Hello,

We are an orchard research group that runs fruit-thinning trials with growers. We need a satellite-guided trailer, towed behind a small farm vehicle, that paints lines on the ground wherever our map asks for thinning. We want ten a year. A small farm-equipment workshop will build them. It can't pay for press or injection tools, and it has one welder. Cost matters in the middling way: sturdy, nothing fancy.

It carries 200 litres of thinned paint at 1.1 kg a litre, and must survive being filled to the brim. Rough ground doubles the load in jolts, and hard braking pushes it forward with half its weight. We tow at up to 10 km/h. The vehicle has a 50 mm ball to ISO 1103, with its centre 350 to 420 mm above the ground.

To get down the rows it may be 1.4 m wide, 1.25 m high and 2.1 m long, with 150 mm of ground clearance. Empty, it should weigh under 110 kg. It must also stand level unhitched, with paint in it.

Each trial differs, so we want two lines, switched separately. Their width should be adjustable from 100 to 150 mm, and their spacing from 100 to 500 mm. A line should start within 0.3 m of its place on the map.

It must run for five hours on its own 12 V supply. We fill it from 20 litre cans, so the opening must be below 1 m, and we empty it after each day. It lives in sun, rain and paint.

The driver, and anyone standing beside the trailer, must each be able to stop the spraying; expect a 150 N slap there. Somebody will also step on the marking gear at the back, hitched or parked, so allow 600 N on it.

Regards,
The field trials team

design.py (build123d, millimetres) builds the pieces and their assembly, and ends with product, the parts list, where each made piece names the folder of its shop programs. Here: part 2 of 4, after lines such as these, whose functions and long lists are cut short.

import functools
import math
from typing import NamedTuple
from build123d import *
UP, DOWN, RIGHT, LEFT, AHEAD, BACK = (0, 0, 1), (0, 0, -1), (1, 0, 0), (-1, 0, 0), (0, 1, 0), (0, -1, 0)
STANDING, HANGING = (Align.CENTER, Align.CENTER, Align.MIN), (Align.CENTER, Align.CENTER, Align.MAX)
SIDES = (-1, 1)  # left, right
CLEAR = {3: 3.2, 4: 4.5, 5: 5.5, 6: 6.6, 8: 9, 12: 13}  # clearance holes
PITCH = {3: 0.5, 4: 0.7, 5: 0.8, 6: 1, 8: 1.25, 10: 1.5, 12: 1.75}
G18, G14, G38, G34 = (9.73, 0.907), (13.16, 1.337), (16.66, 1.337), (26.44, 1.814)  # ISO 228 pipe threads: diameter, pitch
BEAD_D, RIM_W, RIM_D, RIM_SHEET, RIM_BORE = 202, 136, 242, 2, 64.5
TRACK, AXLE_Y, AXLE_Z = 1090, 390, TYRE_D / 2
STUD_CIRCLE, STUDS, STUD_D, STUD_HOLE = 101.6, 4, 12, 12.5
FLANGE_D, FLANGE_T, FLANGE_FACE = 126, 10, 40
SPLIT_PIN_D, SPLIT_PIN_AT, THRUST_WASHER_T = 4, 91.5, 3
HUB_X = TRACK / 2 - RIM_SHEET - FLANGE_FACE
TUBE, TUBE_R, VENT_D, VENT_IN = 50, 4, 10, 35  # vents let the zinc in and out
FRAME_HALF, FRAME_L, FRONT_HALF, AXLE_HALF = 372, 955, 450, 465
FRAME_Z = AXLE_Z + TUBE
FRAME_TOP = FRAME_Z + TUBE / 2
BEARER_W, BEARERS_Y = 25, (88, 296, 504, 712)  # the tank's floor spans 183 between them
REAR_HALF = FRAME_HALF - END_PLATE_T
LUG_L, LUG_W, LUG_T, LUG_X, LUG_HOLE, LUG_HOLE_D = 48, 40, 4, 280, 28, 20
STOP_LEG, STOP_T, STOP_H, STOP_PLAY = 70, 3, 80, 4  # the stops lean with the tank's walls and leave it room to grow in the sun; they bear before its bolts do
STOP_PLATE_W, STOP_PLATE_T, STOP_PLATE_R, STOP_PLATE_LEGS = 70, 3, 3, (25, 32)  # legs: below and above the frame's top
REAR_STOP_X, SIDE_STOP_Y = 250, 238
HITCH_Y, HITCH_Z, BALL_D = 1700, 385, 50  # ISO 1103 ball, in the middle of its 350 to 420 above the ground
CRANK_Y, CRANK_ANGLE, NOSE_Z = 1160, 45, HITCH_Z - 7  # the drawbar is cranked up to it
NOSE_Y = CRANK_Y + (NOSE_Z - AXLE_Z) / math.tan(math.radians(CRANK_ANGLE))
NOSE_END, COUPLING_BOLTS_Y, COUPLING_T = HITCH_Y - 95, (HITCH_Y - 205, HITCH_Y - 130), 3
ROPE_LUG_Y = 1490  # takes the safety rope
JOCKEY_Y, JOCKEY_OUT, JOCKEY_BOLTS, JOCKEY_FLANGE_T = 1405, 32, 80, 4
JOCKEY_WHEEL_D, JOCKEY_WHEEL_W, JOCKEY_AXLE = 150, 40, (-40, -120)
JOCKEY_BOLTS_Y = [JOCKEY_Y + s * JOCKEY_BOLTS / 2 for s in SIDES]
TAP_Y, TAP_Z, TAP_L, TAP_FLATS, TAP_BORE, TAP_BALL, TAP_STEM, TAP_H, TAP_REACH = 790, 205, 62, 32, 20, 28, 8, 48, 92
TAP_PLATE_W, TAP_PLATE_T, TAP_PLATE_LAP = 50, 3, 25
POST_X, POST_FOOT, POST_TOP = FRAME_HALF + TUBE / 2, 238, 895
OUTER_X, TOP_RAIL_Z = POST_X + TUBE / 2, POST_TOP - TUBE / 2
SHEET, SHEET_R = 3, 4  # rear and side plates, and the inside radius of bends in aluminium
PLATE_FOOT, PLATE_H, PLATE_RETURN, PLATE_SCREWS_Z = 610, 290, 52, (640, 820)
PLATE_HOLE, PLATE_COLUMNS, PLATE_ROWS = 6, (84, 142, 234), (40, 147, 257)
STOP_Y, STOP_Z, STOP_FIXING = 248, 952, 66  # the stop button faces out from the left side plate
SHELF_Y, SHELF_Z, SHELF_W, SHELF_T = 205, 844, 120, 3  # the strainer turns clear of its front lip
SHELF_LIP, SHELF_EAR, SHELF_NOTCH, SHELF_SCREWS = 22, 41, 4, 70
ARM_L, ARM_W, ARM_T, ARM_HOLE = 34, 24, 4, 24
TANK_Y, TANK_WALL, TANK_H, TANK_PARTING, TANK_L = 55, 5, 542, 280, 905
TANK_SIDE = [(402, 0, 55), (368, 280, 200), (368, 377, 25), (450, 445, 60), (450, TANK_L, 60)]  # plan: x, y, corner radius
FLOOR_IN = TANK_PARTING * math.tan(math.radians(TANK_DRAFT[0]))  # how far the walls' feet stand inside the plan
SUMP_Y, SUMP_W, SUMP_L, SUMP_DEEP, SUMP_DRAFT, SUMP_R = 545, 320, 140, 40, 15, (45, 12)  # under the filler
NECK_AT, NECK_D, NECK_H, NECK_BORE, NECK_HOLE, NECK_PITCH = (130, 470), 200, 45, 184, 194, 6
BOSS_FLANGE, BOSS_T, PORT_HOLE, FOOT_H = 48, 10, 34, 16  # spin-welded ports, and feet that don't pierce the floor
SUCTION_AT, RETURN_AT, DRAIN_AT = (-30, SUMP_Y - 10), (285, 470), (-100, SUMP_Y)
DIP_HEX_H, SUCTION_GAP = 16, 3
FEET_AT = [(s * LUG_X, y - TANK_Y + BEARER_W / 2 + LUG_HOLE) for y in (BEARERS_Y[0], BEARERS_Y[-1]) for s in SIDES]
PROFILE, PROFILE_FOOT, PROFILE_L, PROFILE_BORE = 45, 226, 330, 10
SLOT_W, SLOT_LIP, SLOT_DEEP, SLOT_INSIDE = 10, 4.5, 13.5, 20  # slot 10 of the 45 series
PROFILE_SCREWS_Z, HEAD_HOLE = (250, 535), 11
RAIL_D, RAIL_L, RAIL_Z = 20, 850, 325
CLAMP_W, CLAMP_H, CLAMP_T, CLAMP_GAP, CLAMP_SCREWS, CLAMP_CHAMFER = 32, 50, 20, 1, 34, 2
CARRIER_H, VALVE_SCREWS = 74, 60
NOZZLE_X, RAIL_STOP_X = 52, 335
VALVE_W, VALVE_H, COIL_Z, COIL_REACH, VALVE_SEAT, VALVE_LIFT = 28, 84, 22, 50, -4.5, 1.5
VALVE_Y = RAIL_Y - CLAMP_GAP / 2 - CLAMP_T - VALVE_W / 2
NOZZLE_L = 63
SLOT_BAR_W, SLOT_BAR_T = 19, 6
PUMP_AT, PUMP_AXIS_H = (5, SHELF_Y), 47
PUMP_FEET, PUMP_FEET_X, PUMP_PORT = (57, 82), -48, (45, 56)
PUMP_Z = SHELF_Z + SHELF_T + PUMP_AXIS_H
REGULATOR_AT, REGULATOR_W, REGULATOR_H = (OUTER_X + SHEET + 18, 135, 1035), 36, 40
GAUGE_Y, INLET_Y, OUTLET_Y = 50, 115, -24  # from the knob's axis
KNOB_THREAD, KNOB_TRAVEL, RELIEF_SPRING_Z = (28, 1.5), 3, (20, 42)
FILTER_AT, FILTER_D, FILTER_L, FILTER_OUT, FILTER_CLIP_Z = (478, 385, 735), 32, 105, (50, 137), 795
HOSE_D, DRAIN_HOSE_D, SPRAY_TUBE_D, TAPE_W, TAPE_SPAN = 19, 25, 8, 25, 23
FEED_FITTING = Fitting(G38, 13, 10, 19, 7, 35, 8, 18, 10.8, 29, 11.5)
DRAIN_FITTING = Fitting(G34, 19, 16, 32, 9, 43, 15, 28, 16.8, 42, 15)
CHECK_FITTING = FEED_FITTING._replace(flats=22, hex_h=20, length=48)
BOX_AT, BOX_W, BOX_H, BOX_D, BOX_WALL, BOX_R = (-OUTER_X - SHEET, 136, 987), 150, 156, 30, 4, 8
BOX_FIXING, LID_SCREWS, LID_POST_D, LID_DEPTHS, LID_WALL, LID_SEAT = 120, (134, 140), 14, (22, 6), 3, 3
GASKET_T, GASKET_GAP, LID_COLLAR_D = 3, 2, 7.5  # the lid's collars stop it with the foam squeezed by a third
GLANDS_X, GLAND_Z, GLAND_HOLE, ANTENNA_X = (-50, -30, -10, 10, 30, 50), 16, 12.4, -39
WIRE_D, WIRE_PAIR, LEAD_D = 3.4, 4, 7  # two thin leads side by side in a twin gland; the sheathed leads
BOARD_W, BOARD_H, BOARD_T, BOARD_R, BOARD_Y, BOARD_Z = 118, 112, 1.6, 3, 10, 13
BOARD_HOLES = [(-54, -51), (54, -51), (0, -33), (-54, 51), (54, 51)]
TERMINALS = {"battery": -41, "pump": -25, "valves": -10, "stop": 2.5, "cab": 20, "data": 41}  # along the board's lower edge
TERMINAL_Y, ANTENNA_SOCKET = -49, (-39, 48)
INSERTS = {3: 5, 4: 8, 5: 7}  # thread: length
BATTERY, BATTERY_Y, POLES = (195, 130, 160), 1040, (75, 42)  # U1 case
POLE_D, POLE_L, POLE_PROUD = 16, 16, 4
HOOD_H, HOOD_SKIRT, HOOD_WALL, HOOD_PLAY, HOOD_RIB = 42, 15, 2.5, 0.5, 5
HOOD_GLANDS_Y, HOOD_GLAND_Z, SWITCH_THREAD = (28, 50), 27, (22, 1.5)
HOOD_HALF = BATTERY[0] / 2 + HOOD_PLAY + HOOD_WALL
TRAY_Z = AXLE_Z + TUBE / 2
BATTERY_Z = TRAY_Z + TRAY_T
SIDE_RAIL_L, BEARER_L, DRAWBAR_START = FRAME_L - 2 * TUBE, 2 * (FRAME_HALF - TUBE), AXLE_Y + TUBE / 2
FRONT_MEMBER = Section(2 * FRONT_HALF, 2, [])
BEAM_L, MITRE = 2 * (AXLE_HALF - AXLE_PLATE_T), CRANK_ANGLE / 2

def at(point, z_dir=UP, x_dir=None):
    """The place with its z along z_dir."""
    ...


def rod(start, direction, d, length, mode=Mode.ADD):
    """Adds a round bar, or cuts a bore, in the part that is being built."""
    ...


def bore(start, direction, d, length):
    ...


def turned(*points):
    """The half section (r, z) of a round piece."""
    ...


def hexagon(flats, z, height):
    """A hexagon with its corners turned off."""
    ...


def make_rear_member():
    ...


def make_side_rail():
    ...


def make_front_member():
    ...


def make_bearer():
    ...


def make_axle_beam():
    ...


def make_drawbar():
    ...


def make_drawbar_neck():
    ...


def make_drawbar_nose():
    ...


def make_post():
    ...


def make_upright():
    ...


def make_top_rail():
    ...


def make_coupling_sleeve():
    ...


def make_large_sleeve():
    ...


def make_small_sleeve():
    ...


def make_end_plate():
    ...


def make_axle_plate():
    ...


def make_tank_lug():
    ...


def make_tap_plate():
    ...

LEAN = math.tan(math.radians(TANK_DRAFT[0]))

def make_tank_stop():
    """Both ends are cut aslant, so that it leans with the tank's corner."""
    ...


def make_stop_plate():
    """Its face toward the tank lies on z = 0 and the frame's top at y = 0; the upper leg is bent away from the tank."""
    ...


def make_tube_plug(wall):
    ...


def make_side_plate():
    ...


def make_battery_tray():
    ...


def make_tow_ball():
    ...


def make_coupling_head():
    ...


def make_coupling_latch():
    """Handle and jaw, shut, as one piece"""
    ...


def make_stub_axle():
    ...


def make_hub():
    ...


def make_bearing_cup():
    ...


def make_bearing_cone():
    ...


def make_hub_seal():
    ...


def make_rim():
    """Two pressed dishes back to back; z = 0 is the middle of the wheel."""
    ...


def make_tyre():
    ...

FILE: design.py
# ---------------------------------------------------------------- marking head


def profile_section():
    half, web = PROFILE / 2, 1.8
    floor, lip = half - SLOT_DEEP, half - SLOT_LIP
    side = [(half + 1, SLOT_W / 2), (lip, SLOT_W / 2), (lip, SLOT_INSIDE / 2), (SLOT_INSIDE / 2 + web, SLOT_INSIDE / 2), (floor, floor - web)]
    with BuildSketch(mode=Mode.PRIVATE) as section:
        RectangleRounded(PROFILE, PROFILE, 3)
        with PolarLocations(0, 4):
            Polygon(*side, *[(u, -v) for u, v in reversed(side)], align=None, mode=Mode.SUBTRACT)
        with GridLocations(PROFILE - 12.5, PROFILE - 12.5, 2, 2):
            RectangleRounded(8, 8, 1, mode=Mode.SUBTRACT)
        Circle(PROFILE_BORE / 2, mode=Mode.SUBTRACT)
    return section.sketch


def make_guide():
    with BuildPart() as guide:
        extrude(profile_section(), PROFILE_L)
        for z in PROFILE_SCREWS_Z:
            bore((0, -PROFILE / 2, z - PROFILE_FOOT), AHEAD, CLEAR[6], PROFILE)
            bore((0, -PROFILE / 2, z - PROFILE_FOOT), AHEAD, HEAD_HOLE, SLOT_LIP + 1)  # lets the screw's head through the slot
    return guide.part


def make_guide_cap():
    with BuildPart() as cap:
        with BuildSketch():
            RectangleRounded(PROFILE, PROFILE, 3)
        extrude(amount=4)
        chamfer(cap.edges().group_by(Axis.Z)[-1], 1)
        Cylinder(PROFILE_BORE / 2 - 0.6, 10, align=HANGING)
        with Locations(*[(0, 0, -z) for z in (2, 5, 8)]):
            Cylinder(PROFILE_BORE / 2 + 0.02, 1, align=HANGING)  # ribs, as the bore bends them
    return cap.part


def make_slot_bar():
    with BuildPart() as bar:
        with BuildSketch():
            RectangleRounded(CLAMP_H, SLOT_BAR_W, 2)
        extrude(amount=SLOT_BAR_T)
        with GridLocations(CLAMP_SCREWS, 0, 2, 1):
            Hole(6 / 2)  # M6
    return bar.part


RAIL_CHAMFER = 1


def make_rail():
    with BuildPart() as rail:
        Cylinder(RAIL_D / 2, RAIL_L)
        chamfer(rail.edges().filter_by(GeomType.CIRCLE), RAIL_CHAMFER)
    return rail.part


def clamp_block(height, holes):
    """Half a rail clamp. The rail lies along x through the origin; holes: (y, diameter)."""
    with BuildPart() as block:
        with Locations((0, 0, CLAMP_GAP / 2)):
            Box(CLAMP_W, height, CLAMP_T, align=STANDING)
        chamfer(block.edges().filter_by(Axis.X).group_by(Axis.Z)[-1], CLAMP_CHAMFER)
        bore((-CLAMP_W, 0, 0), RIGHT, RAIL_D, 2 * CLAMP_W)
        for y, d in holes:
            with Locations((0, y), (0, -y)):
                Hole(d / 2)
    return block.part


def make_clamp_half():
    return clamp_block(CLAMP_H, [(CLAMP_SCREWS / 2, CLEAR[6])])


def make_rail_stop():
    return clamp_block(CLAMP_H, [(CLAMP_SCREWS / 2, 6)])


def make_carrier():
    return clamp_block(CARRIER_H, [(CLAMP_SCREWS / 2, 6), (VALVE_SCREWS / 2, CLEAR[4])])


# The solenoid valve stands as fitted: in at the top, out at the bottom, coil to the left
PLUNGER_L, PLUNGER_POCKET = 24, 12
CORE_FACE = VALVE_SEAT - PLUNGER_L - VALVE_LIFT
PLUG_SCREW_AT = (-30, -13, -22)
SPRING_FOOT = VALVE_SEAT - PLUNGER_L + PLUNGER_POCKET


def make_valve_body():
    half, top = VALVE_W / 2, VALVE_H / 2
    with BuildPart() as body:
        Box(VALVE_W, VALVE_W, VALVE_H)
        chamfer(body.edges().filter_by(Axis.Z), 2)
        bore((-half, 0, COIL_Z), RIGHT, 14, 12)  # chamber
        rod((VALVE_SEAT, 0, COIL_Z), RIGHT, 5, 3)  # seat
        revolve(Plane((0, 0, COIL_Z), UP, LEFT) * turned((4.05, 10), (7.2, 10), (7.2, 14), (5, 14), (5, COIL_REACH - 5), (3, COIL_REACH - 5), (3, COIL_REACH),
            (0, COIL_REACH), (0, -CORE_FACE), (4.05, -CORE_FACE)), Axis((0, 0, COIL_Z), RIGHT))  # core tube
        bore((VALVE_SEAT, 0, COIL_Z), RIGHT, 2.5, 10)
        bore((3.5, 0, COIL_Z + 2), DOWN, 4, VALVE_H)
        bore((0, 0, top), DOWN, G18[0], 8)
        bore((-3.5, 0, top - 7), DOWN, 3.5, 8)
        bore((0, 0, -top), UP, G14[0], 10)
        for s in SIDES:
            bore((0, half, s * VALVE_SCREWS / 2), BACK, 4, 6.5)
    return body.part


def make_valve_coil():
    with BuildPart() as coil:
        with Locations((-30, 0, COIL_Z)):
            Box(30, 26, 38)
        with Locations((-30, 0, COIL_Z - 20)):
            Box(28, 26, 44, align=HANGING)  # the plug
            Box(22, 20, 4)
        fillet(coil.edges().filter_by(Axis.Z), 2)
        rod((-VALVE_W / 2, 0, COIL_Z), LEFT, 16, COIL_REACH - VALVE_W / 2)  # washer and nut
        bore((0, 0, COIL_Z), LEFT, 10, COIL_REACH - 5)
        bore((0, 0, COIL_Z), LEFT, 6, COIL_REACH)
        rod((-30, 0, COIL_Z + 19), UP, 9, 5)  # cable entry
        bore((-30, 0, COIL_Z + 24), DOWN, WIRE_D + 0.4, 12)
        bore(PLUG_SCREW_AT, AHEAD, 3, 14)
    return coil.part


def make_plug_screw():
    with BuildPart() as screw:
        revolve(turned((0, -10), (1.5, -10), (1.5, 0), (6, 0), (6, 1.5), (3.5, 3.5), (0, 3.5)), Axis.Z)
        with Locations((0, 0, 3.5)):
            Box(12, 1.2, 3, mode=Mode.SUBTRACT)
    return screw.part


def make_valve_plunger():
    with BuildPart() as plunger:
        rod((VALVE_SEAT, 0, COIL_Z), LEFT, 8, PLUNGER_L)
        bore((SPRING_FOOT, 0, COIL_Z), LEFT, 4.6, PLUNGER_POCKET)
    return plunger.part


def coil_spring(outer, wire, length):
    with BuildPart() as spring:
        Cylinder(outer / 2, length, align=STANDING)
        Hole(outer / 2 - wire)
    return spring.part


def make_valve_spring():
    return coil_spring(4, 0.45, SPRING_FOOT - CORE_FACE)


def make_push_fitting():
    with BuildPart() as fitting:
        add(hexagon(14, 0, 5))
        revolve(turned((3, -6), (G18[0] / 2, -6), (G18[0] / 2, 0), (6.9, 0), (6.9, 18.5), (5, 18.5), (5, 19.6), (6, 19.6), (6, 21), (3, 21)), Axis.Z)
        Hole(3)
        bore((0, 0, 2.5), UP, SPRAY_TUBE_D + 0.2, 20)
    return fitting.part


TIP_SEAT, CAP_THREAD = 52, (17.5, 1.6)  # 11/16-16 cap of the usual spray tips


def make_nozzle_body():
    with BuildPart() as body:
        revolve(turned((0, 8), (G14[0] / 2, 8), (G14[0] / 2, 0), (9.5, 0), (9.5, -40), (CAP_THREAD[0] / 2, -40), (CAP_THREAD[0] / 2, -TIP_SEAT), (0, -TIP_SEAT)), Axis.Z)
        add(hexagon(25, -32, 17))
        Hole(4.5)
    return body.part


def make_spray_tip():
    """With its strainer, which stands in the nozzle body."""
    with BuildPart() as tip:
        revolve(turned((0, -NOZZLE_L), (4.5, -NOZZLE_L), (6, 2 - NOZZLE_L), (6, -TIP_SEAT - 3), (7.5, -TIP_SEAT - 3), (7.5, -TIP_SEAT), (3.8, -TIP_SEAT), (3.8, -24),
                       (2.8, -24), (2.8, 4 - NOZZLE_L), (0, 3 - NOZZLE_L)), Axis.Z)
        bore((0, 0, -NOZZLE_L), UP, 1.2, 5)
        with Locations((0, 0, -NOZZLE_L)):
            Box(14, 1.4, 3, mode=Mode.SUBTRACT)  # spreads the fan across the track
    return tip.part


def make_nozzle_cap():
    with BuildPart() as cap:
        revolve(turned((CAP_THREAD[0] / 2, -41), (13, -41), (13, -58), (11, -60), (6.1, -60), (6.1, -TIP_SEAT - 3), (CAP_THREAD[0] / 2, -TIP_SEAT - 3)), Axis.Z)
        with Locations((0, 0, -50)), PolarLocations(14, 10):
            Cylinder(2, 22, mode=Mode.SUBTRACT)
    return cap.part


# ---------------------------------------------------------------- pump: z runs along the shaft toward the head, y up

MOTOR_D, MOTOR_L, HEAD_D, HEAD_L, SHAFT_D, WOBBLE = 76, 115, 82, 62, 8, 3.5
EAR_REACH, EAR_T = 46, 9
EAR_SPOTS = PolarLocations(EAR_REACH, 4, 45).locations


def pump_ears(hole_d):
    with BuildSketch(mode=Mode.PRIVATE) as ears:
        with Locations(*[ear * Pos(-3, 0) for ear in EAR_SPOTS]):
            SlotCenterToCenter(6, 11)
        with Locations(*EAR_SPOTS):
            Circle(hole_d / 2, mode=Mode.SUBTRACT)
    return ears.sketch


def make_pump_motor():
    r = MOTOR_D / 2
    with BuildPart() as motor:
        revolve(turned((0, -MOTOR_L), (r - 4, -MOTOR_L), (r, 4 - MOTOR_L), (r, 0), (11, 0), (11, -9), (r - 2, -9), (r - 2, 11 - MOTOR_L), (11, 11 - MOTOR_L),
                       (11, 3 - MOTOR_L), (0, 3 - MOTOR_L)), Axis.Z)
        extrude(pump_ears(4), EAR_T, DOWN)
        with BuildSketch(Plane.XY.offset(-72)):  # two magnets
            Circle(r - 1)
            Circle(26, mode=Mode.SUBTRACT)
            Rectangle(MOTOR_D, 18, mode=Mode.SUBTRACT)
        extrude(amount=54)
        with Locations((0, 0, -93)), PolarLocations(10.1, 2):
            Box(r - 11, 6, 8, align=(Align.MIN, Align.CENTER, Align.CENTER))  # brushes
        bore((0, -20, -MOTOR_L), UP, 7.4, 12)  # lead
    return motor.part


def make_pump_bearing():
    with BuildPart() as bearing:
        Cylinder(11, 7, align=STANDING)
        Hole(SHAFT_D / 2 + 0.02)
    return bearing.part


def make_pump_rotor():
    with BuildPart() as rotor:
        rod((0, 0, 4 - MOTOR_L), UP, SHAFT_D, MOTOR_L + 6)
        revolve(turned((0, -103.9), (6, -103.9), (6, -100), (10, -100), (10, -86), (20, -82), (20, -70), (25, -70), (25, -20), (20, -20), (20, -12), (6, -12),
                       (6, -8.1), (0, -8.1)), Axis.Z)
        with Locations((0, 0, -45)), PolarLocations(24, 12):
            Box(6, 2, 50, mode=Mode.SUBTRACT)  # slots of the armature
        with Locations(Location((0, 0, 9), (WOBBLE, 0, 0))):
            Cylinder(26, 8)  # the slanted bearing and wobble plate
    return rotor.part


def make_pump_diaphragm():
    with BuildPart() as diaphragm:
        rod((0, 0, 22), UP, 66, 2)
        with Locations((0, 0, 22)), PolarLocations(19, 3, 90):
            Cylinder(6, 7.4, align=HANGING)  # pistons
    return diaphragm.part


def make_pump_head():
    port, reach = PUMP_PORT
    with BuildPart() as head:
        Cylinder(HEAD_D / 2, HEAD_L, align=STANDING)
        fillet(head.edges().group_by(Axis.Z)[-1], 6)
        with Locations((0, 0, HEAD_L)):
            Box(34, 46, 18, align=STANDING)  # pressure switch
        rod((-reach, 0, port), RIGHT, 24, 2 * reach)
        extrude(pump_ears(CLEAR[4]), EAR_T, UP)
        bore((0, 0, 0), UP, 66, 24)
        revolve(turned((21, 36), (33, 36), (33, 54), (21, 54)), Axis.Z, mode=Mode.SUBTRACT)  # inlet ring
        rod((0, 0, port), RIGHT, 14, 36)
        bore((0, 0, 36), UP, 32, 18)  # outlet room
        with Locations((0, 0, 24)):
            with PolarLocations(19, 3, 90):
                Cylinder(12, 6, align=STANDING, mode=Mode.SUBTRACT)  # three chambers
            for radius in (12, 26):
                with PolarLocations(radius, 3, 90):
                    Cylinder(3, 13, align=STANDING, mode=Mode.SUBTRACT)  # check valves
        bore((0, 0, port), RIGHT, 9, reach)
        bore((-25, 0, port), LEFT, 9, reach)
        for s in SIDES:
            bore((s * reach, 0, port), (-s, 0, 0), G38[0], 11)
    return head.part


def make_pump_base():
    with BuildPart() as base:
        with Locations((0, -PUMP_AXIS_H + 4, PUMP_FEET_X)):
            Box(PUMP_FEET[1] + 18, 2, PUMP_FEET[0] + 18)
        with Locations((0, -PUMP_AXIS_H + 4, PUMP_FEET_X)):
            Box(40, 12, 50, align=(Align.CENTER, Align.MIN, Align.CENTER))
        bore((0, 0, 0), DOWN, MOTOR_D + 0.06, MOTOR_L)
        for a in SIDES:
            for b in SIDES:
                spot = (a * PUMP_FEET[1] / 2, -PUMP_AXIS_H, PUMP_FEET_X + b * PUMP_FEET[0] / 2)
                rod(spot, AHEAD, 15, 10)
                bore(spot, AHEAD, CLEAR[5], 10)
    return base.part


# ---------------------------------------------------------------- plumbing


def barb_tail(start, end, hose=FEED_FITTING.hose):
    """The half section of a hose tail."""
    r, step = hose / 2, (end - start - 4) / 4
    teeth = [(r + barb, start + 4 + k * step) for k in range(4) for barb in (0, 0.65)]
    return turned((0, start), (r, start), *teeth, (r, end), (0, end))


def make_hose_barb(size):
    with BuildPart() as barb:
        add(hexagon(size.flats, 0, size.hex_h))
        Cylinder(size.thread[0] / 2, size.thread_l, align=HANGING)
        revolve(barb_tail(size.hex_h, size.length, size.hose), Axis.Z)
        Hole(size.waterway / 2)
    return barb.part


def make_check_valve():
    """Its poppet and spring are left out"""
    return make_hose_barb(CHECK_FITTING)


def make_hose_elbow(size):
    half, middle = size.block / 2, (0, 0, size.elbow_h)
    with BuildPart() as elbow:
        Box(size.block, size.block, size.elbow_h + half, align=STANDING)
        fillet(elbow.faces().sort_by(Axis.X)[0].edges().sort_by(Axis.Z)[-1], 8)
        Cylinder(size.thread[0] / 2, size.elbow_thread_l, align=HANGING)
        revolve(Plane(middle, AHEAD, RIGHT) * barb_tail(half, size.elbow_l, size.hose), Axis(middle, RIGHT))
        bore((0, 0, size.elbow_h + 3), DOWN, size.waterway + 0.2, 2 * size.block)
        bore(middle, RIGHT, size.waterway, size.elbow_l)
    return elbow.part


def make_hose_clip(hose):
    with BuildPart() as clip:
        Cylinder(hose / 2 + 0.7, 7)
        with Locations((hose / 2 + 1.5, 0, 0)):
            Box(3, 7, 7)
        Hole(hose / 2)
    return clip.part


def make_hose_tape():
    """Wound round two loops of hose."""
    with BuildPart() as tape:
        with BuildSketch():
            SlotCenterToCenter(TAPE_SPAN, HOSE_D + 2)
            SlotCenterToCenter(TAPE_SPAN, HOSE_D, mode=Mode.SUBTRACT)
        extrude(amount=TAPE_W / 2, both=True)
    return tape.part


STRAINER_REACH, STRAINER_TAIL = 32, 46


def make_strainer():
    """Screws into the pump along -z; its bowl stands along y and its tail points along -x."""
    with BuildPart() as strainer:
        Cylinder(G38[0] / 2, 9, align=HANGING)
        Cylinder(12, STRAINER_REACH, align=STANDING)
        rod((0, -16, STRAINER_REACH), AHEAD, 44, 50)
        fillet(strainer.edges().sort_by(Axis.Y)[-1], 16)
        revolve(Plane((0, 0, STRAINER_REACH), AHEAD, LEFT) * barb_tail(20, STRAINER_TAIL), Axis((0, 0, STRAINER_REACH), RIGHT))
        bore((0, -12, STRAINER_REACH), AHEAD, 34, 36)
        bore((0, 0, -9), UP, 9, STRAINER_REACH)
        bore((0, 0, STRAINER_REACH), LEFT, 7.5, STRAINER_TAIL)
    return strainer.part


def make_line_filter():
    r, (reach, top), head = FILTER_D / 2, FILTER_OUT, FILTER_L + 16
    with BuildPart() as body:
        add(hexagon(25, 0, 12))
        revolve(turned((0, 12), (r - 3, 12), (r - 3, 18), (r - 1, 20), (r - 1, 32), (r - 3, 34), (r, 38), (r, 76), (r - 2, 78), (r, 82), (r, 92), (r - 4, 96),
                       (r - 4, head), (0, head)), Axis.Z)
        rod((0, -16, head), AHEAD, 28, reach + 34)
        rod((0, reach, head), UP, 24, top - head)
        with Locations(at((0, reach + 18, head), AHEAD)):
            add(hexagon(27, 0, 12))  # flushing cap
        bore((0, 0, 0), UP, G38[0], 10)
        bore((0, 0, 0), UP, 10, head)
        bore((0, 0, 38), UP, 26, 36)
        bore((0, -6, head), AHEAD, 14, reach + 14)
        bore((0, reach, top), DOWN, G38[0], 14)
    return body.part


CLIP_T, CLIP_TAB = 2.5, 40


def make_filter_clip():
    with BuildPart() as clip:
        with BuildSketch():
            Circle(FILTER_D / 2 + CLIP_T)
            with Locations((0, FILTER_D / 2)):
                Rectangle(CLIP_TAB, CLIP_T, align=(Align.MAX, Align.MIN))
            Circle(FILTER_D / 2, mode=Mode.SUBTRACT)
        extrude(amount=10, both=True)
        bore((OUTER_X + ARM_HOLE - FILTER_AT[0], 0, 0), AHEAD, CLEAR[6], FILTER_D)
    return clip.part


def make_regulator():
    """The origin is where the knob's axis meets the main passage."""
    half, low = REGULATOR_W / 2, -REGULATOR_H / 2
    fixing = [(BOX_AT[1] - REGULATOR_AT[1] + s * BOX_FIXING / 2, BOX_AT[2] - REGULATOR_AT[2]) for s in SIDES]
    with BuildPart() as body:
        with Locations((0, OUTLET_Y, 0)):
            Box(REGULATOR_W, INLET_Y + half - OUTLET_Y, REGULATOR_H, align=(Align.CENTER, Align.MIN, Align.CENTER))
        fillet(body.edges().filter_by(Axis.Y).group_by(Axis.Z)[-1], 7)
        with BuildSketch(Plane.YZ.offset(-half)):  # the lug
            Polygon((OUTLET_Y, low + 1), (fixing[0][0] - 10, fixing[0][1] + 8), (fixing[0][0] - 10, fixing[0][1] - 10), (fixing[1][0] + 10, fixing[1][1] - 10),
                    (fixing[1][0] + 25, low + 1), align=None)
            with Locations(*fixing):
                Circle(CLEAR[5] / 2, mode=Mode.SUBTRACT)
        extrude(amount=4)
        rod((0, 0, 0), UP, KNOB_THREAD[0], 45)
        bore((0, 0, -6), UP, 20, 12)
        bore((0, 0, 0), UP, 14, 45)
        bore((0, 0, 0), DOWN, 6, 20)  # seat of the bypass
        bore((0, OUTLET_Y, 0), AHEAD, 8, INLET_Y - OUTLET_Y + 4)
        bore((0, INLET_Y, 0), DOWN, 7.5, 20)
        bore((0, GAUGE_Y, 0), RIGHT, 5, half)
        bore((half, GAUGE_Y, 0), LEFT, G14[0], 12)
        bore((0, OUTLET_Y, 0), AHEAD, G14[0], 10)
        for y in (0, INLET_Y):
            bore((0, y, low), UP, G38[0], 10)
    return body.part


def make_relief_piston():
    with BuildPart() as piston:
        revolve(turned((0, -6), (4.5, -6), (4.5, 5), (6.97, 5), (6.97, RELIEF_SPRING_Z[0]), (0, RELIEF_SPRING_Z[0])), Axis.Z)
    return piston.part


def make_relief_spring():
    return coil_spring(12, 1.2, RELIEF_SPRING_Z[1] - RELIEF_SPRING_Z[0])


def make_regulator_knob():
    r, roof = KNOB_THREAD[0] / 2, 45 + KNOB_TRAVEL
    with BuildPart() as knob:
        revolve(turned((0, RELIEF_SPRING_Z[1]), (6.5, RELIEF_SPRING_Z[1]), (6.5, roof), (r, roof), (r, 33), (20, 33), (20, 42), (18.5, 44), (18.5, 70), (15.5, 73),
                       (0, 73)), Axis.Z)
        with Locations((0, 0, 47)), PolarLocations(20, 12):
            Cylinder(3, 30, align=STANDING, mode=Mode.SUBTRACT)
    return knob.part


TEE_AT, TEE_LEG = 17, 24


def make_tube_tee():
    """Screws in along -z; one tube leaves along z and one along x."""
    with BuildPart() as tee:
        Cylinder(G14[0] / 2, 8, align=HANGING)
        add(hexagon(19, 0, 8))
        Cylinder(8, TEE_AT + TEE_LEG, align=STANDING)
        rod((0, 0, TEE_AT), RIGHT, 15, TEE_LEG)
        Hole(3)
        bore((0, 0, TEE_AT), RIGHT, 5.5, TEE_LEG)
        for way in (UP, RIGHT):
            bore(Vector(0, 0, TEE_AT) + Vector(way) * 8, way, SPRAY_TUBE_D + 0.2, TEE_LEG)
    return tee.part


GAUGE_D, DIAL_Z, DIAL_SWEEP, POINTER_AT = 49, 30, 270, 22.5  # it reads 2.5 bar


def make_gauge():
    with BuildPart() as gauge:
        r = GAUGE_D / 2
        revolve(turned((1.2, -11), (G14[0] / 2, -11), (G14[0] / 2, 0), (8, 0), (8, 8), (r - 3, 8), (r - 1, 10), (r - 1, DIAL_Z), (0, DIAL_Z), (0, 5), (1.2, 5)), Axis.Z)
    return gauge.part


def make_gauge_dial():
    with BuildPart() as dial:
        r = GAUGE_D / 2
        revolve(turned((0, DIAL_Z), (r, DIAL_Z), (r, DIAL_Z + 5), (r - 1, DIAL_Z + 6), (r - 2.5, DIAL_Z + 6), (r - 2.5, DIAL_Z + 2), (0, DIAL_Z + 2)), Axis.Z)
        with Locations((0, 0, DIAL_Z + 2)), PolarLocations(r - 6, 13, 90 - DIAL_SWEEP / 2, DIAL_SWEEP, endpoint=True):
            Box(4, 0.7, 1, mode=Mode.SUBTRACT)  # half a bar each
    return dial.part


def make_gauge_pointer():
    with BuildPart() as pointer:
        with BuildSketch(Plane.XY.offset(DIAL_Z + 2.2)):
            Circle(2.5)
            Polygon((-1.2, -6), (1.2, -6), (0.3, 17), (-0.3, 17), align=None, rotation=POINTER_AT)
        extrude(amount=0.8)
    return pointer.part


# ---------------------------------------------------------------- electrics


def box_rim():
    """The rim of the controller's box, with a post in each corner."""
    with BuildSketch(mode=Mode.PRIVATE) as rim:
        RectangleRounded(BOX_W, BOX_H, BOX_R)
        with BuildSketch(mode=Mode.SUBTRACT) as room:
            Rectangle(BOX_W - 2 * BOX_WALL, BOX_H - 2 * BOX_WALL)
            with GridLocations(*LID_SCREWS, 2, 2):
                Rectangle(LID_POST_D, LID_POST_D, mode=Mode.SUBTRACT)
            fillet(room.vertices(), 3)
    return rim.sketch


def make_control_box():
    with BuildPart() as box:
        with BuildSketch():
            RectangleRounded(BOX_W, BOX_H, BOX_R)
        extrude(amount=LID_WALL)
        extrude(box_rim(), BOX_D)
        for x, y in BOARD_HOLES:
            rod((x, y + BOARD_Y, 0), UP, 8, BOARD_Z)
            bore((x, y + BOARD_Y, BOARD_Z), DOWN, 4, INSERTS[3] + 2)
        for s in SIDES:
            rod((s * BOX_FIXING / 2, 0, 0), UP, 13, INSERTS[5] + 3.5)
            bore((s * BOX_FIXING / 2, 0, 0), UP, 6, INSERTS[5] + 1.5)
        with Locations((0, 0, BOX_D)), GridLocations(*LID_SCREWS, 2, 2):
            Hole(5 / 2, INSERTS[4] + 2)
        for x in GLANDS_X:
            bore((x, -BOX_H / 2, GLAND_Z), AHEAD, GLAND_HOLE, 2 * BOX_WALL)
        bore((ANTENNA_X, BOX_H / 2, GLAND_Z), BACK, GLAND_HOLE, 2 * BOX_WALL)
    return box.part


def make_box_lid():
    """A wedge, deep over the terminals and the relay."""
    deep, shallow = LID_DEPTHS
    slope = Plane((0, 0, (deep + shallow) / 2), RIGHT, (0, deep - shallow, BOX_H))
    with BuildPart() as lid:
        extrude(box_rim(), deep + 1)
        with BuildSketch(slope.offset(-LID_WALL)):
            Rectangle(2 * BOX_W, 2 * BOX_H)
        extrude(amount=LID_WALL)
        split(bisect_by=slope, keep=Keep.BOTTOM)
        with BuildSketch():
            RectangleRounded(BOX_W, BOX_H, BOX_R)
        extrude(amount=deep + 1, mode=Mode.INTERSECT)
        chamfer(lid.faces().sort_by(SortBy.AREA)[-1].edges(), 1.5)
        with GridLocations(*LID_SCREWS, 2, 2):
            Cylinder(LID_COLLAR_D / 2, GASKET_GAP, align=HANGING)
        with Locations((0, 0, LID_SEAT)), GridLocations(*LID_SCREWS, 2, 2):
            Hole(CLEAR[4] / 2)
            Cylinder(4, deep, align=STANDING, mode=Mode.SUBTRACT)
    return lid.part


def make_lid_gasket():
    with BuildPart() as gasket:
        extrude(box_rim(), GASKET_T)
        with GridLocations(*LID_SCREWS, 2, 2):
            Hole(LID_COLLAR_D / 2 + 0.25)
    return gasket.part


def make_board():
    with BuildPart() as board:
        with BuildSketch():
            RectangleRounded(BOARD_W, BOARD_H, BOARD_R)
        extrude(amount=BOARD_T)
        with Locations(*BOARD_HOLES):
            Hole(CLEAR[3] / 2)
    return board.part


GLAND_THREAD = (12, 1.5)


def make_gland(twin):
    with BuildPart() as gland:
        add(hexagon(15, 0, 4))
        add(hexagon(15, 6, 8))
        revolve(turned((0, -9), (6, -9), (6, 6), (7.2, 6), (7.2, 17), (4.8, 21), (0, 21)), Axis.Z)
        with GridLocations(WIRE_PAIR, 0, 2 if twin else 1, 1):
            Hole(WIRE_D / 2 + 0.1 if twin else 3.7)
    return gland.part


def make_gland_nut():
    with BuildPart() as nut:
        add(hexagon(15, 0, 3))
        Hole(GLAND_THREAD[0] / 2)
    return nut.part


def make_antenna():
    with BuildPart() as antenna:
        Cylinder(10, 24, align=STANDING)
        fillet(antenna.edges().group_by(Axis.Z)[-1], 4)
        Cylinder(GLAND_THREAD[0] / 2, 9, align=HANGING)
        bore((0, 0, -9), UP, 2.2, 8)
    return antenna.part


STOP_BOX, STOP_TRAVEL = (68, 84, 50), 5


def make_stop_box():
    w, h, deep = STOP_BOX
    with BuildPart() as box:
        with BuildSketch():
            RectangleRounded(w, h, 6)
        extrude(amount=deep)
        fillet(box.edges().group_by(Axis.Z)[-1], 3)
        with Locations((0, 0, 3)):
            Box(w - 6, STOP_FIXING - 12, deep - 20, align=STANDING, mode=Mode.SUBTRACT)
        rod((0, 0, deep), UP, 29, 11)
        bore((0, 0, deep + 11), DOWN, 18.1, 11 + STOP_TRAVEL)
        rod((-18, -h / 2, 14), BACK, 15, 14)  # its gland
        bore((-18, -h / 2 - 14, 14), AHEAD, 5.4, 40)
        for s in SIDES:
            bore((0, s * STOP_FIXING / 2, 0), UP, 4, 10)
    return box.part


def make_stop_contact():
    """The normally closed block under the button, with its two screw terminals."""
    with BuildPart() as contact:
        with Locations((0, 0, STOP_BOX[2] - 17)):
            Box(44, 32, 26, align=HANGING)
        for s in SIDES:
            bore((s * 18, -16, 14), AHEAD, 5.4, 6)
    return contact.part


def make_stop_button():
    deep = STOP_BOX[2]
    with BuildPart() as button:
        rod((0, 0, deep + 20), UP, 40, 18)
        fillet(button.edges().group_by(Axis.Z)[-1], 9)
        rod((0, 0, deep), UP, 18, 20)
    return button.part


def make_battery():
    with BuildPart() as battery:
        Box(*BATTERY, align=STANDING)
        fillet(battery.edges().filter_by(Axis.Z), 6)
        chamfer(battery.edges().group_by(Axis.Z)[-1] + battery.edges().group_by(Axis.Z)[0], 2)
        with Locations(*[(s * POLES[0], POLES[1], BATTERY[2] + POLE_PROUD) for s in SIDES]):
            add(pole_blank(), mode=Mode.SUBTRACT)
    return battery.part


def pole_blank():
    """Its square foot is moulded into the battery's lid."""
    with BuildPart(mode=Mode.PRIVATE) as blank:
        Cylinder(POLE_D / 2, POLE_L, align=HANGING)
        with Locations((0, 0, -POLE_L)):
            Box(POLE_D + 6, POLE_D + 6, 4, align=STANDING)
    return blank.part


def make_battery_pole():
    with BuildPart() as pole:
        add(pole_blank())
        bore((0, 0, 0), DOWN, 6, 12)
    return pole.part


POLE_LUG_T, FUSE_L, FUSE_H, SWITCH_DEEP, SWITCH_H = 1.5, 42, 16, 22, 8


def make_pole_lug():
    with BuildPart() as lug:
        Cylinder(7, POLE_LUG_T, align=STANDING)
        Box(14, 6, POLE_LUG_T, align=(Align.MIN, Align.CENTER, Align.MIN))
        rod((12, 0, 4.5), RIGHT, 9, 12)
        bore((14, 0, 4.5), RIGHT, 7.2, 10)
        Hole(CLEAR[6] / 2)
    return lug.part


def make_pole_fuse():
    """Lies on the battery's top, with its eye on the plus pole."""
    with BuildPart() as fuse:
        Cylinder(7, POLE_LUG_T, align=STANDING)
        Box(14, 10, POLE_LUG_T, align=(Align.MIN, Align.CENTER, Align.MIN))
        with Locations((13, 0, -POLE_PROUD)):
            Box(FUSE_L - 13, 20, FUSE_H + POLE_PROUD, align=(Align.MIN, Align.CENTER, Align.MIN))
        Hole(CLEAR[6] / 2)
    return fuse.part


def make_main_switch():
    """z = 0 is the hood's top."""
    with BuildPart() as switch:
        Cylinder(16, SWITCH_H, align=STANDING)
        chamfer(switch.edges().group_by(Axis.Z)[-1], 2)
        Cylinder(SWITCH_THREAD[0] / 2, SWITCH_DEEP, align=HANGING)
        bore((0, 0, SWITCH_H), DOWN, 10.1, 12)
    return switch.part


def make_switch_knob():
    """Drawn switched on."""
    with BuildPart() as knob:
        rod((0, 0, SWITCH_H + 0.2), UP, 24, 5)
        with Locations((0, 0, SWITCH_H + 2)):
            Box(36, 8, 18, align=STANDING)
        fillet(knob.edges().group_by(Axis.Z)[-1], 3)
        rod((0, 0, SWITCH_H + 1), DOWN, 10, 13)
    return knob.part


def make_switch_nut():
    with BuildPart() as nut:
        add(hexagon(27, 0, 4))
        Hole(SWITCH_THREAD[0] / 2)
    return nut.part


def lead_plug(d, length, cable):
    with BuildPart() as plug:
        r = d / 2
        revolve(turned((cable / 2, 0), (cable / 2 + 2, 0), (r - 1, length / 4), (r, length / 4), (r, length - 2), (r - 2, length), (0, length), (0, 15), (cable / 2, 15)), Axis.Z)
    return plug.part


def make_data_plug():
    return lead_plug(16, 45, 7)


def make_charge_plug():
    return lead_plug(28, 50, 7)


def make_cab_plug():
    return lead_plug(20, 45, LEAD_D)


TIE_W, TIE_T, TIE_ROOM = 4.8, 1.3, 22


def cable_tie(span):
    """A loop through the rear plate and round the leads on its front; y = 0 is the plate's rear face."""
    with BuildPart() as tie:
        with BuildSketch():
            with Locations((0, (SHEET + TIE_ROOM) / 2)):
                RectangleRounded(span + TIE_T, SHEET + TIE_ROOM + 2 * TIE_T, 2)
                RectangleRounded(span - TIE_T, SHEET + TIE_ROOM, 2 - TIE_T, mode=Mode.SUBTRACT)
        extrude(amount=TIE_W / 2, both=True)
        with Locations((0, SHEET + TIE_ROOM + 3, 0)):
            Box(7, 5, 7)
    return tie.part


def make_harness_tie():
    """A loop round a box section and the leads on its +y face."""
    with BuildPart() as tie:
        with BuildSketch():
            with Locations((0, LEAD_D / 2)):
                RectangleRounded(TUBE + 2 * TIE_T, TUBE + LEAD_D + 2 * TIE_T, TUBE_R + TIE_T)
                RectangleRounded(TUBE, TUBE + LEAD_D, TUBE_R, mode=Mode.SUBTRACT)
        extrude(amount=TIE_W / 2, both=True)
        with Locations((0, TUBE / 2 + LEAD_D + 3, 0)):
            Box(7, 5, 7)
    return tie.part


# ---------------------------------------------------------------- standard fasteners: the shank points to -z


def shank(d, length):
    return turned((0, 0), (d / 2, 0), (d / 2, 0.6 - length), (d / 2 - 0.6, -length), (0, -length))


def socket(flats, z):
    return Pos(0, 0, z) * Face(Wire.make_polygon([Vector(flats / math.sqrt(3), 0).rotate(Axis.Z, 60 * k) for k in range(6)]))


def make_cap_screw(d, length):  # ISO 4762
    head, key = {3: (5.5, 2.5), 4: (7, 3), 6: (10, 5)}[d]
    with BuildPart() as screw:
        Cylinder(head / 2, d, align=STANDING)
        chamfer(screw.edges().group_by(Axis.Z)[-1], d / 12)
        revolve(shank(d, length), Axis.Z)
        extrude(socket(key, d), 0.55 * d, DOWN, mode=Mode.SUBTRACT)
    return screw.part


def make_button_screw(d, length):  # ISO 7380
    head, high, key = {4: (7.6, 2.2, 2.5), 5: (9.5, 2.75, 3), 6: (10.5, 3.3, 4)}[d]
    with BuildPart() as screw:
        with BuildSketch(Plane.XZ):
            with BuildLine():
                Polyline((0.62 * key, high), (0, high), (0, 0), (head / 2, 0), (head / 2, 0.15 * high))
                RadiusArc((head / 2, 0.15 * high), (0.62 * key, high), -0.55 * head)
            make_face()
        revolve(axis=Axis.Z)
        revolve(shank(d, length), Axis.Z)
        extrude(socket(key, high), 0.6 * high, DOWN, mode=Mode.SUBTRACT)
    return screw.part


FLATS = {5: 8, 6: 10, 8: 13, 12: 18}
WASHERS = {  # hole, outside, thickness
    12: (13, 24, 2.5), 20: (21, 37, THRUST_WASHER_T),  # ISO 7089
    "large 8": (8.4, 24, 2), "extra large 8": (9, 28, 3), "wedge 6": (6.5, 10.8, 1.8), "wedge 8": (8.7, 13.5, 2.5), "spring 6": (6.1, 11.8, 1.6),
}
WASHER_T = {kind: size[2] for kind, size in WASHERS.items()}


def make_hex_bolt(d, length):  # ISO 4017
    with BuildPart() as bolt:
        add(hexagon(FLATS[d], 0, {6: 4, 8: 5.3, 12: 7.5}[d]))
        revolve(shank(d, length), Axis.Z)
    return bolt.part


def make_lock_nut(d):  # ISO 7040
    body, whole = {5: (4.7, 6.2), 6: (5.2, 7), 8: (6.8, 9.2), 12: (10.8, 14.4)}[d]
    with BuildPart() as nut:
        add(hexagon(FLATS[d], 0, body))
        with Locations((0, 0, body)):
            Cone(0.47 * FLATS[d], 0.4 * FLATS[d], whole - body, align=STANDING)
        Hole(d / 2)
    return nut.part

def make_washer(kind):
    hole, outside, thickness = WASHERS[kind]
    with BuildPart() as washer:
        Cylinder(outside / 2, thickness, align=STANDING)
        Hole(hole / 2)
    return washer.part


def make_clinch_stud(d, length):
    """Stands up from z = 0; its head lies flush in the sheet."""
    with BuildPart() as stud:
        Cylinder(d / 2, length, align=STANDING)
        chamfer(stud.edges().group_by(Axis.Z)[-1], 0.6)
    return stud.part


def make_insert(d):
    with BuildPart() as insert:
        Cylinder((d + 1) / 2, INSERTS[d], align=HANGING)
        Hole(d / 2)
    return insert.part


# ---------------------------------------------------------------- places

HUBS = [at((s * HUB_X, AXLE_Y, AXLE_Z), (s, 0, 0), DOWN) for s in SIDES]
WHEELS = [hub * Pos(0, 0, FLANGE_FACE + RIM_SHEET) for hub in HUBS]
STUD_SPOTS = PolarLocations(STUD_CIRCLE / 2, STUDS, 45).locations
TANK = Pos(0, TANK_Y, FRAME_TOP)
NECK = TANK * Pos(*NECK_AT, TANK_H + NECK_H)
FEET = [TANK * at((*spot, 0), DOWN) for spot in FEET_AT]
DRAIN = TANK * at((*DRAIN_AT, -SUMP_DEEP), DOWN)
PORTS = [TANK * Pos(*place, TANK_H) for place in (SUCTION_AT, RETURN_AT)]
DIP_TUBE, AGITATOR = (port * Pos(0, 0, BOSS_T) for port in PORTS)
TAP_PLATE = at((-FRAME_HALF, TAP_Y, FRAME_Z - TUBE / 2 + TAP_PLATE_LAP), LEFT, DOWN)
TAP = Pos(-FRAME_HALF - TAP_PLATE_T - TAP_L / 2, TAP_Y, TAP_Z)
DRAIN_ELBOW, DRAIN_BARB = DRAIN * Pos(0, 0, BOSS_T) * Rot(0, 0, 180), at((-FRAME_HALF, TAP_Y, TAP_Z), RIGHT)
STOP_CORNER = FLOOR_IN - STOP_PLAY - STOP_T  # inside the corner of the tank's plan
TANK_STOPS = [TANK * Pos(s * (TANK_SIDE[-1][0] - STOP_CORNER), TANK_L - STOP_CORNER, 0) * Rot(0, 0, 225 - 45 * s) * Location((0, 0, 0), (1, -1, 0), math.degrees(math.atan(math.hypot(LEAN, LEAN))))
              for s in SIDES]
STOP_PLATES = [at((s * REAR_STOP_X, BEARERS_Y[0] - BEARER_W / 2, FRAME_TOP), BACK, RIGHT) for s in SIDES]
STOP_PLATES += [at((s * (FRAME_HALF - TUBE - STOP_PLATE_T), SIDE_STOP_Y, FRAME_TOP + TUBE_R / 2), (s, 0, 0), (0, s, 0)) for s in SIDES]
ROPE_LUG = at((-LUG_T / 2, ROPE_LUG_Y, NOSE_Z - TUBE / 2), RIGHT, DOWN)
JOCKEY = Pos(TUBE / 2 + JOCKEY_OUT, JOCKEY_Y, NOSE_Z)
JOCKEY_WHEEL = JOCKEY * at((0, *JOCKEY_AXLE), RIGHT)
VALVES = [Pos(s * NOZZLE_X, VALVE_Y, RAIL_Z) for s in SIDES]
NOZZLES = [valve * Pos(0, 0, -VALVE_H / 2) for valve in VALVES]
CLAMPS_X = [s * x for x in (RAIL_STOP_X, NOZZLE_X) for s in SIDES]
CLAMP_REACH = CLAMP_T + CLAMP_GAP / 2
PUMP = at((*PUMP_AT, PUMP_Z), RIGHT, AHEAD)
STRAINER = PUMP * Pos(PUMP_PORT[1], 0, PUMP_PORT[0]) * Rot(0, 90, 0)
REGULATOR, FILTER = Pos(REGULATOR_AT), Pos(FILTER_AT)
GAUGE = REGULATOR * at((REGULATOR_W / 2, GAUGE_Y, 0), RIGHT, AHEAD)
TEE = REGULATOR * at((0, OUTLET_Y, 0), BACK, DOWN)
CHECK_VALVE = PUMP * at((-PUMP_PORT[1], 0, PUMP_PORT[0]), LEFT)
BARBS = {
    "filter in": FILTER * at((0, 0, 0), DOWN),
    "regulator in": REGULATOR * at((0, INLET_Y, -REGULATOR_H / 2), DOWN),
    "bypass": REGULATOR * at((0, 0, -REGULATOR_H / 2), DOWN),
}
ELBOWS = {"suction": DIP_TUBE * at((0, 0, DIP_HEX_H), UP, BACK), "return": AGITATOR * at((0, 0, DIP_HEX_H), UP, BACK), "filter out": FILTER * at((0, *FILTER_OUT), UP, BACK)}
TAILS = {
    "pump out": CHECK_VALVE * Pos(0, 0, CHECK_FITTING.length),
    **{name: place * Pos(0, 0, FEED_FITTING.length) for name, place in BARBS.items()},
    **{name: place * at((FEED_FITTING.elbow_l, 0, FEED_FITTING.elbow_h), RIGHT, UP) for name, place in ELBOWS.items()},
    "pump in": STRAINER * at((-STRAINER_TAIL, 0, STRAINER_REACH), LEFT),
}
DRAIN_TAILS = {"sump": DRAIN_ELBOW * at((DRAIN_FITTING.elbow_l, 0, DRAIN_FITTING.elbow_h), RIGHT, AHEAD), "tap": DRAIN_BARB * Pos(0, 0, DRAIN_FITTING.length)}
TAPES = [at((462, 202, 798), (-0.03, 0.6, 0.8), RIGHT), at((482, 318, 611), AHEAD, (0.8, 0, 0.6))]
BOX = at(BOX_AT, LEFT, BACK)
BOARD = BOX * Pos(0, BOARD_Y, BOARD_Z)
LID = BOX * Pos(0, 0, BOX_D + GASKET_GAP)
LID_SPOTS = GridLocations(*LID_SCREWS, 2, 2).locations
GLANDS = [BOX * at((x, -BOX_H / 2, GLAND_Z), BACK) for x in GLANDS_X]
ANTENNA = BOX * at((ANTENNA_X, BOX_H / 2, GLAND_Z), AHEAD)
STOP = at((BOX_AT[0], STOP_Y, STOP_Z), LEFT, BACK)
HOOD = Pos(0, BATTERY_Y, BATTERY_Z + BATTERY[2])
HOOD_GLANDS = [HOOD * at((-HOOD_HALF, y, HOOD_GLAND_Z), LEFT) for y in HOOD_GLANDS_Y]
SWITCH = HOOD * Pos(0, POLES[1], HOOD_H)
POLE_TOPS = [Pos(s * POLES[0], BATTERY_Y + POLES[1], BATTERY_Z + BATTERY[2] + POLE_PROUD) * Rot(0, 0, 90 + 90 * s) for s in SIDES]  # plus, minus
DATA_PLUG = at((472, 122, 790), (-0.05, -0.6, 0.8))
CHARGE_PLUG = at((512, 240, 690), (0, 0.2, -1))
CAB_PLUG = at((-110, HITCH_Y + 60, HITCH_Z + 130), (0, 0.8, 0.6))  # where it meets the console's lead
TIES = [(-PLATE_COLUMNS[1], -PLATE_COLUMNS[0]), PLATE_COLUMNS[1:]]
TIE_Z = PLATE_FOOT + PLATE_ROWS[1]
LONG_TIE = PLATE_H + 2 - PLATE_ROWS[1]
HARNESS_TIES = [  # the tube and the place on it
    ("Top rail-1", at((-POST_X, 345, TOP_RAIL_Z), AHEAD, DOWN)),
    *[("Upright-1", Pos(-POST_X, AXLE_Y, z)) for z in (680, 510, 340)],
    *[("Axle beam-1", at((x, AXLE_Y, AXLE_Z), RIGHT, DOWN)) for x in (-290, -110)],
    *[("Drawbar-1", at((0, y, AXLE_Z), AHEAD, DOWN)) for y in (545, 745, 880, 1130)],
    ("Drawbar nose-1", at((0, NOSE_Y + 18, NOSE_Z), AHEAD, DOWN)),
]
BOLT_PAIRS = [(s, y) for s in SIDES for y in (SHELF_Y - SHELF_SCREWS / 2, SHELF_Y + SHELF_SCREWS / 2)]
CLAMP_ROWS = [RAIL_Z + s * CLAMP_SCREWS / 2 for s in SIDES]
BOX_SCREWS_Y = [BOX_AT[1] + s * BOX_FIXING / 2 for s in SIDES]
CLIP_BOLT = Pos(OUTER_X + ARM_HOLE, FILTER_AT[1] + FILTER_D / 2, FILTER_CLIP_Z)

# The ways of hoses and leads between their ends
TAPED = [[tuple(round(v) for v in (tape * Pos(s * TAPE_SPAN / 2, 0, 0)).position) for tape in TAPES] for s in SIDES]
WAYS = {
    "suction": [(-28, 470, 858), (10, 415, 846), (70, 398, 843), (190, 398, 845), (250, 345, 870), (190, 294, 892)],
    "pump": [(72, 52, 892), (138, 36, 891), (200, 71, 900), (280, 80, 904), (336, 125, 902), (339, 220, 906), (372, 302, 913), (420, 317, 906), (462, 291, 883),
             TAPED[0][0], (454, 172, 720), (464, 215, 650), TAPED[0][1], (476, 374, 641)],
    "filter": [(481, 340, 900), (480, 265, 878), TAPED[1][0], (478, 180, 730), (485, 228, 662), TAPED[1][1], (497, 394, 676), (499, 469, 766),
               (481, 508, 860), (460, 460, 911), (465, 363, 901), (453, 270, 925)],
    "drain": [(-205, 625, 222), (-228, 695, 216), (-255, 765, 208)],
    "bypass": [(445, 159, 918), (443, 257, 902), (418, 329, 935), (355, 366, 931), (300, 420, 886)],
    "right tube": [(438, 10, 1005), (431, -20, 934), (437, -20, 817), (431, -20, 718), (405, -24, 621), (364, -28, 577), (287, -36, 532), (165, -58, 503), (90, -85, 470)],
    "left tube": [(442, 80, 955), (430, 42, 922), (370, 22, 909), (280, 16, 875), (0, 14, 862), (-234, 14, 850), (-270, 30, 790), (-308, 40, 745),
                  (-348, 45, 765), (-396, 66, 811), (-443, 42, 782)],  # its slack hangs behind the rear plate
    "left arc": [(-440, 0, 710), (-420, -14, 647), (-346, -20, 602), (-251, -30, 563), (-174, -45, 516), (-100, -75, 455)],
    "battery": [(-441, 200, 848), (-436, 250, 832), (-430, 300, 850)],
    "motor": [(-443, 172, 843), (-444, 250, 822), (-410, 296, 832), (-350, 305, 842), (-280, 296, 870), (-205, 235, 874)],
    "left coil": [(-446, 142, 830), (-450, 125, 740), (-450, 80, 695), (-448, 32, 710)],  # a loop of slack
    "right coil": [(-437, 136, 846), (-415, 100, 835), (-365, 62, 826), (-300, 20, 812), (-234, 12, 800), (-40, 32, 760), (130, 20, 715), (185, 12, 757),
                   (166, 9, 854), (149, -2, 908), (174, -10, 831), (176, -10, 717), (160, -14, 600), (105, -40, 505), (72, -42, 430), (40, -38, 392),
                   (12, -50, 400), (12, -80, 412)],
    "stop": [(-450, 136, 846), (-455, 200, 826), (-447, 255, 842)],
    "cab": [(-441, 114, 840), (-436, 180, 816), (-430, 260, 820), (-429, 305, 845)],
    "cab front": [(-29, 1130, AXLE_Z), (-29, 1180, AXLE_Z + 18), (-29, 1295, NOSE_Z - 36), (-29, NOSE_Y + 18, NOSE_Z - 18), (-34, 1380, NOSE_Z - 20), (-70, 1450, 345),
                  (-120, 1530, 335), (-135, 1620, 350), (-120, 1700, 455)],  # with slack for the hitch
    "data": [(-446, 90, 850), (-464, 220, 857), (-446, 300, 876), (-426, 320, 900), (-397, 325, 903), (-370, 321, 899), (-357, 305, 884), (-340, 240, 874),
             (-310, 90, 872), (-234, 16, 876), (0, 28, 878), (260, 26, 891), (371, 29, 904), (431, 23, 900), (458, 45, 850), (468, 75, 800), (474, 101, 742),
             (475, 128, 749)],
    "charge": [(-429, 305, 870), (-430, 262, 846), (-420, 200, 836), (-405, 100, 826), (-360, 50, 812), (-300, 18, 790), (-234, 12, 775), (-170, 12, 750), (-113, 12, 757),
               (40, 14, 745), (188, 19, 757), (290, 30, 800), (340, 42, 875), (385, 52, 914), (435, 48, 910), (464, 110, 880), (486, 175, 800)],
    "rope": [(-50, HITCH_Y - 120, HITCH_Z - 112), (-45, HITCH_Y - 35, HITCH_Z - 107), (-14, HITCH_Y, HITCH_Z - 75)],
}


def harness(lane):
    """From the left top rail down its upright, in along the axle beam and forward along the drawbar; three leads lie side by side"""
    aside, face = lane * (LEAD_D + 1), TUBE / 2 + LEAD_D / 2
    x, y, z = -POST_X + aside, AXLE_Y + face, AXLE_Z + aside
    return [(-POST_X - face, 345, TOP_RAIL_Z + aside), (-POST_X - face - 3, 395 + aside, 845 + aside), (-OUTER_X + 3 + aside / 2, y + 5 + aside, 785),
            *[(x, y, down) for down in (720, 690, 310, 280)], (x + 14, y, z + 17), *[(inward, y, z) for inward in (-330, -305, -110, -85)],
            (-45, y + 16, z), *[(-face, ahead, z) for ahead in (475, 500, 880, 905)]]


def across(x, y, z):
    """For a box section that runs to the right."""
    return at((x, y, z), RIGHT, AHEAD)


def forward(x, y, z):
    """For a box section that runs forward."""
    return at((x, y, z), AHEAD, LEFT)


def copies(name, *numbers):
    return [f"{name}-{n}" for n in numbers]


def every(name, count):
    return copies(name, *range(1, count + 1))


def put(names, way, travel, **more):
    return {"put": [names] if isinstance(names, str) else names, "from": list(way), "travel": travel, **more}


def group(name, first, *steps):
    return {"group": name, "steps": [{"put": [first] if isinstance(first, str) else first}, *steps]}


def spot(place, x=0, y=0, z=0):
    return tuple(round(v, 2) for v in (place * Pos(x, y, z)).position)


def lead(d, finish, *points, ends=("trailer", "trailer"), held=1):
    """A hose or cable through points; the last `held` of them move with the second body."""
    points = [Vector(p) for p in points]
    steps = [(b - a).normalized() for a, b in zip(points, points[1:])]
    ways = [steps[0], *[(a + b).normalized() for a, b in zip(steps, steps[1:])], steps[-1]]
    return {"d": d, "finish": finish, "through": [[ends[k >= len(points) - held], list(p), [round(v, 3) for v in way]] for k, (p, way) in enumerate(zip(points, ways))]}


def on_tail(name):
    """Where a hose is pushed onto a tail, and a point straight out from there."""
    return [spot((TAILS | DRAIN_TAILS)[name], z=z) for z in (-16, 10)]


def from_box(k, terminal, shift=0):
    """From a terminal on the board, down through a gland."""
    return [spot(BOARD, TERMINALS[terminal] + shift, TERMINAL_Y - 5, 5), spot(GLANDS[k], shift, z=-10), spot(GLANDS[k], shift, z=24)]


def into_hood(k):
    """Up from the drawbar, and in through a gland of the battery's hood."""
    return [(-60, 955, AXLE_Z + 8 * k), (-145 - 8 * k, 990, 226), (-178 - 8 * k, 1030, 295), (-175 - 8 * k, 1055 + 20 * k, 385), *[spot(HOOD_GLANDS[k], z=z) for z in (34, -14)]]


def into_valve(k):
    """Straight down into the push-in fitting of a valve."""
    return [spot(VALVES[k], z=VALVE_H / 2 + 40), spot(VALVES[k], z=VALVE_H / 2 + 3)]


def into_coil(k):
    """Straight down into the cable entry of a valve's coil."""
    return [spot(VALVES[k], -30, 0, COIL_Z + 34), spot(VALVES[k], -30, 0, COIL_Z + 14)]


def made(folder, material, finish, **more):
    return {"folder": folder, "material": material, "finish": finish, **more}


def bought(name, material, finish, grams, *threads, **more):
    return {"bought": name, "material": material, "finish": finish, "grams": grams, **({"threads": list(threads)} if threads else {}), **more}


def thread(male, size, start, way, length):
    return {"male": male, "d": size[0], "pitch": size[1], "from": list(start), "to": list(Vector(start) + Vector(way) * length)}


def metric(d):
    return d, PITCH[d]


if __name__ == "__main__":
    post, upright, top_rail, side_plate, side_rail, bearer = make_post(), make_upright(), make_top_rail(), make_side_plate(), make_side_rail(), make_bearer()
    stub, hub, cup, cone, seal, rim, tyre = make_stub_axle(), make_hub(), make_bearing_cup(), make_bearing_cone(), make_hub_seal(), make_rim(), make_tyre()
    guide, clamp_half, valve_body, valve_coil, barb, clip = make_guide(), make_clamp_half(), make_valve_body(), make_valve_coil(), make_hose_barb(FEED_FITTING), make_hose_clip(HOSE_D)
    large_sleeve, small_sleeve, wedge_6 = make_large_sleeve(), make_small_sleeve(), make_washer("wedge 6")
    nut_5, nut_6, frame_screw, clamp_screw = make_lock_nut(5), make_lock_nut(6), make_button_screw(6, 65), make_cap_screw(6, 35)
    assembly = Compound(children=[
        across(-REAR_HALF, TUBE / 2, FRAME_Z) * make_rear_member(),  # Rear member-1
        *[at((s * FRAME_HALF, TUBE / 2, FRAME_Z), (-s, 0, 0)) * make_end_plate() for s in SIDES],  # End plate
        *[forward(s * (FRAME_HALF - TUBE / 2), TUBE, FRAME_Z) * side_rail for s in SIDES],  # Side rail
        *[at((s * FRAME_HALF, AXLE_Y, FRAME_Z), (-s, 0, 0)) * large_sleeve for s in SIDES],  # Chassis sleeve
        *[across(-BEARER_L / 2, y, FRAME_Z) * bearer for y in BEARERS_Y],  # Bearer
        across(-FRONT_HALF, FRAME_L - TUBE / 2, FRAME_Z) * make_front_member(),  # Front member-1
        *[TANK * Pos(x, y - LUG_HOLE, -FOOT_H - LUG_T) * Rot(0, 0, 90) * make_tank_lug() for x, y in FEET_AT],  # Tank lug
        *[place * make_tank_stop() for place in TANK_STOPS],  # Tank stop
        *[place * make_stop_plate() for place in STOP_PLATES],  # Stop plate
        TAP_PLATE * make_tap_plate(),  # Tap plate-1
        across(-BEAM_L / 2, AXLE_Y, AXLE_Z) * make_axle_beam(),  # Axle beam-1
        *[at((s * BEAM_L / 2, AXLE_Y, AXLE_Z), (s, 0, 0)) * make_axle_plate() for s in SIDES],  # Axle plate
        forward(0, DRAWBAR_START, AXLE_Z) * make_drawbar(),  # Drawbar-1
        at((0, CRANK_Y, AXLE_Z), (0, NOSE_Y - CRANK_Y, NOSE_Z - AXLE_Z), LEFT) * make_drawbar_neck(),  # Drawbar neck-1
        forward(0, NOSE_Y, NOSE_Z) * make_drawbar_nose(),  # Drawbar nose-1
        *[across(-TUBE / 2, y, NOSE_Z) * make_coupling_sleeve() for y in COUPLING_BOLTS_Y],  # Coupling sleeve
        *[across(-TUBE / 2, y, NOSE_Z) * large_sleeve for y in JOCKEY_BOLTS_Y],  # Jockey sleeve
        ROPE_LUG * make_tank_lug(),  # Rope lug-1
        Pos(0, BATTERY_Y, TRAY_Z) * make_battery_tray(),  # Battery tray-1
        *[at((s * FRONT_HALF, FRAME_L - TUBE / 2, FRAME_Z), (s, 0, 0)) * make_tube_plug(FRONT_MEMBER.wall) for s in SIDES],  # Chassis plug

        Pos(0, HITCH_Y, HITCH_Z) * make_tow_ball(),  # Tow ball-1
        Pos(0, HITCH_Y, HITCH_Z) * make_coupling_head(),  # Coupling head-1
        Pos(0, HITCH_Y, HITCH_Z) * make_coupling_latch(),  # Coupling latch-1
        *[at((s * (TUBE / 2 + COUPLING_T), y, NOSE_Z), (s, 0, 0)) * make_washer(12) for s in SIDES for y in COUPLING_BOLTS_Y],  # Coupling washer
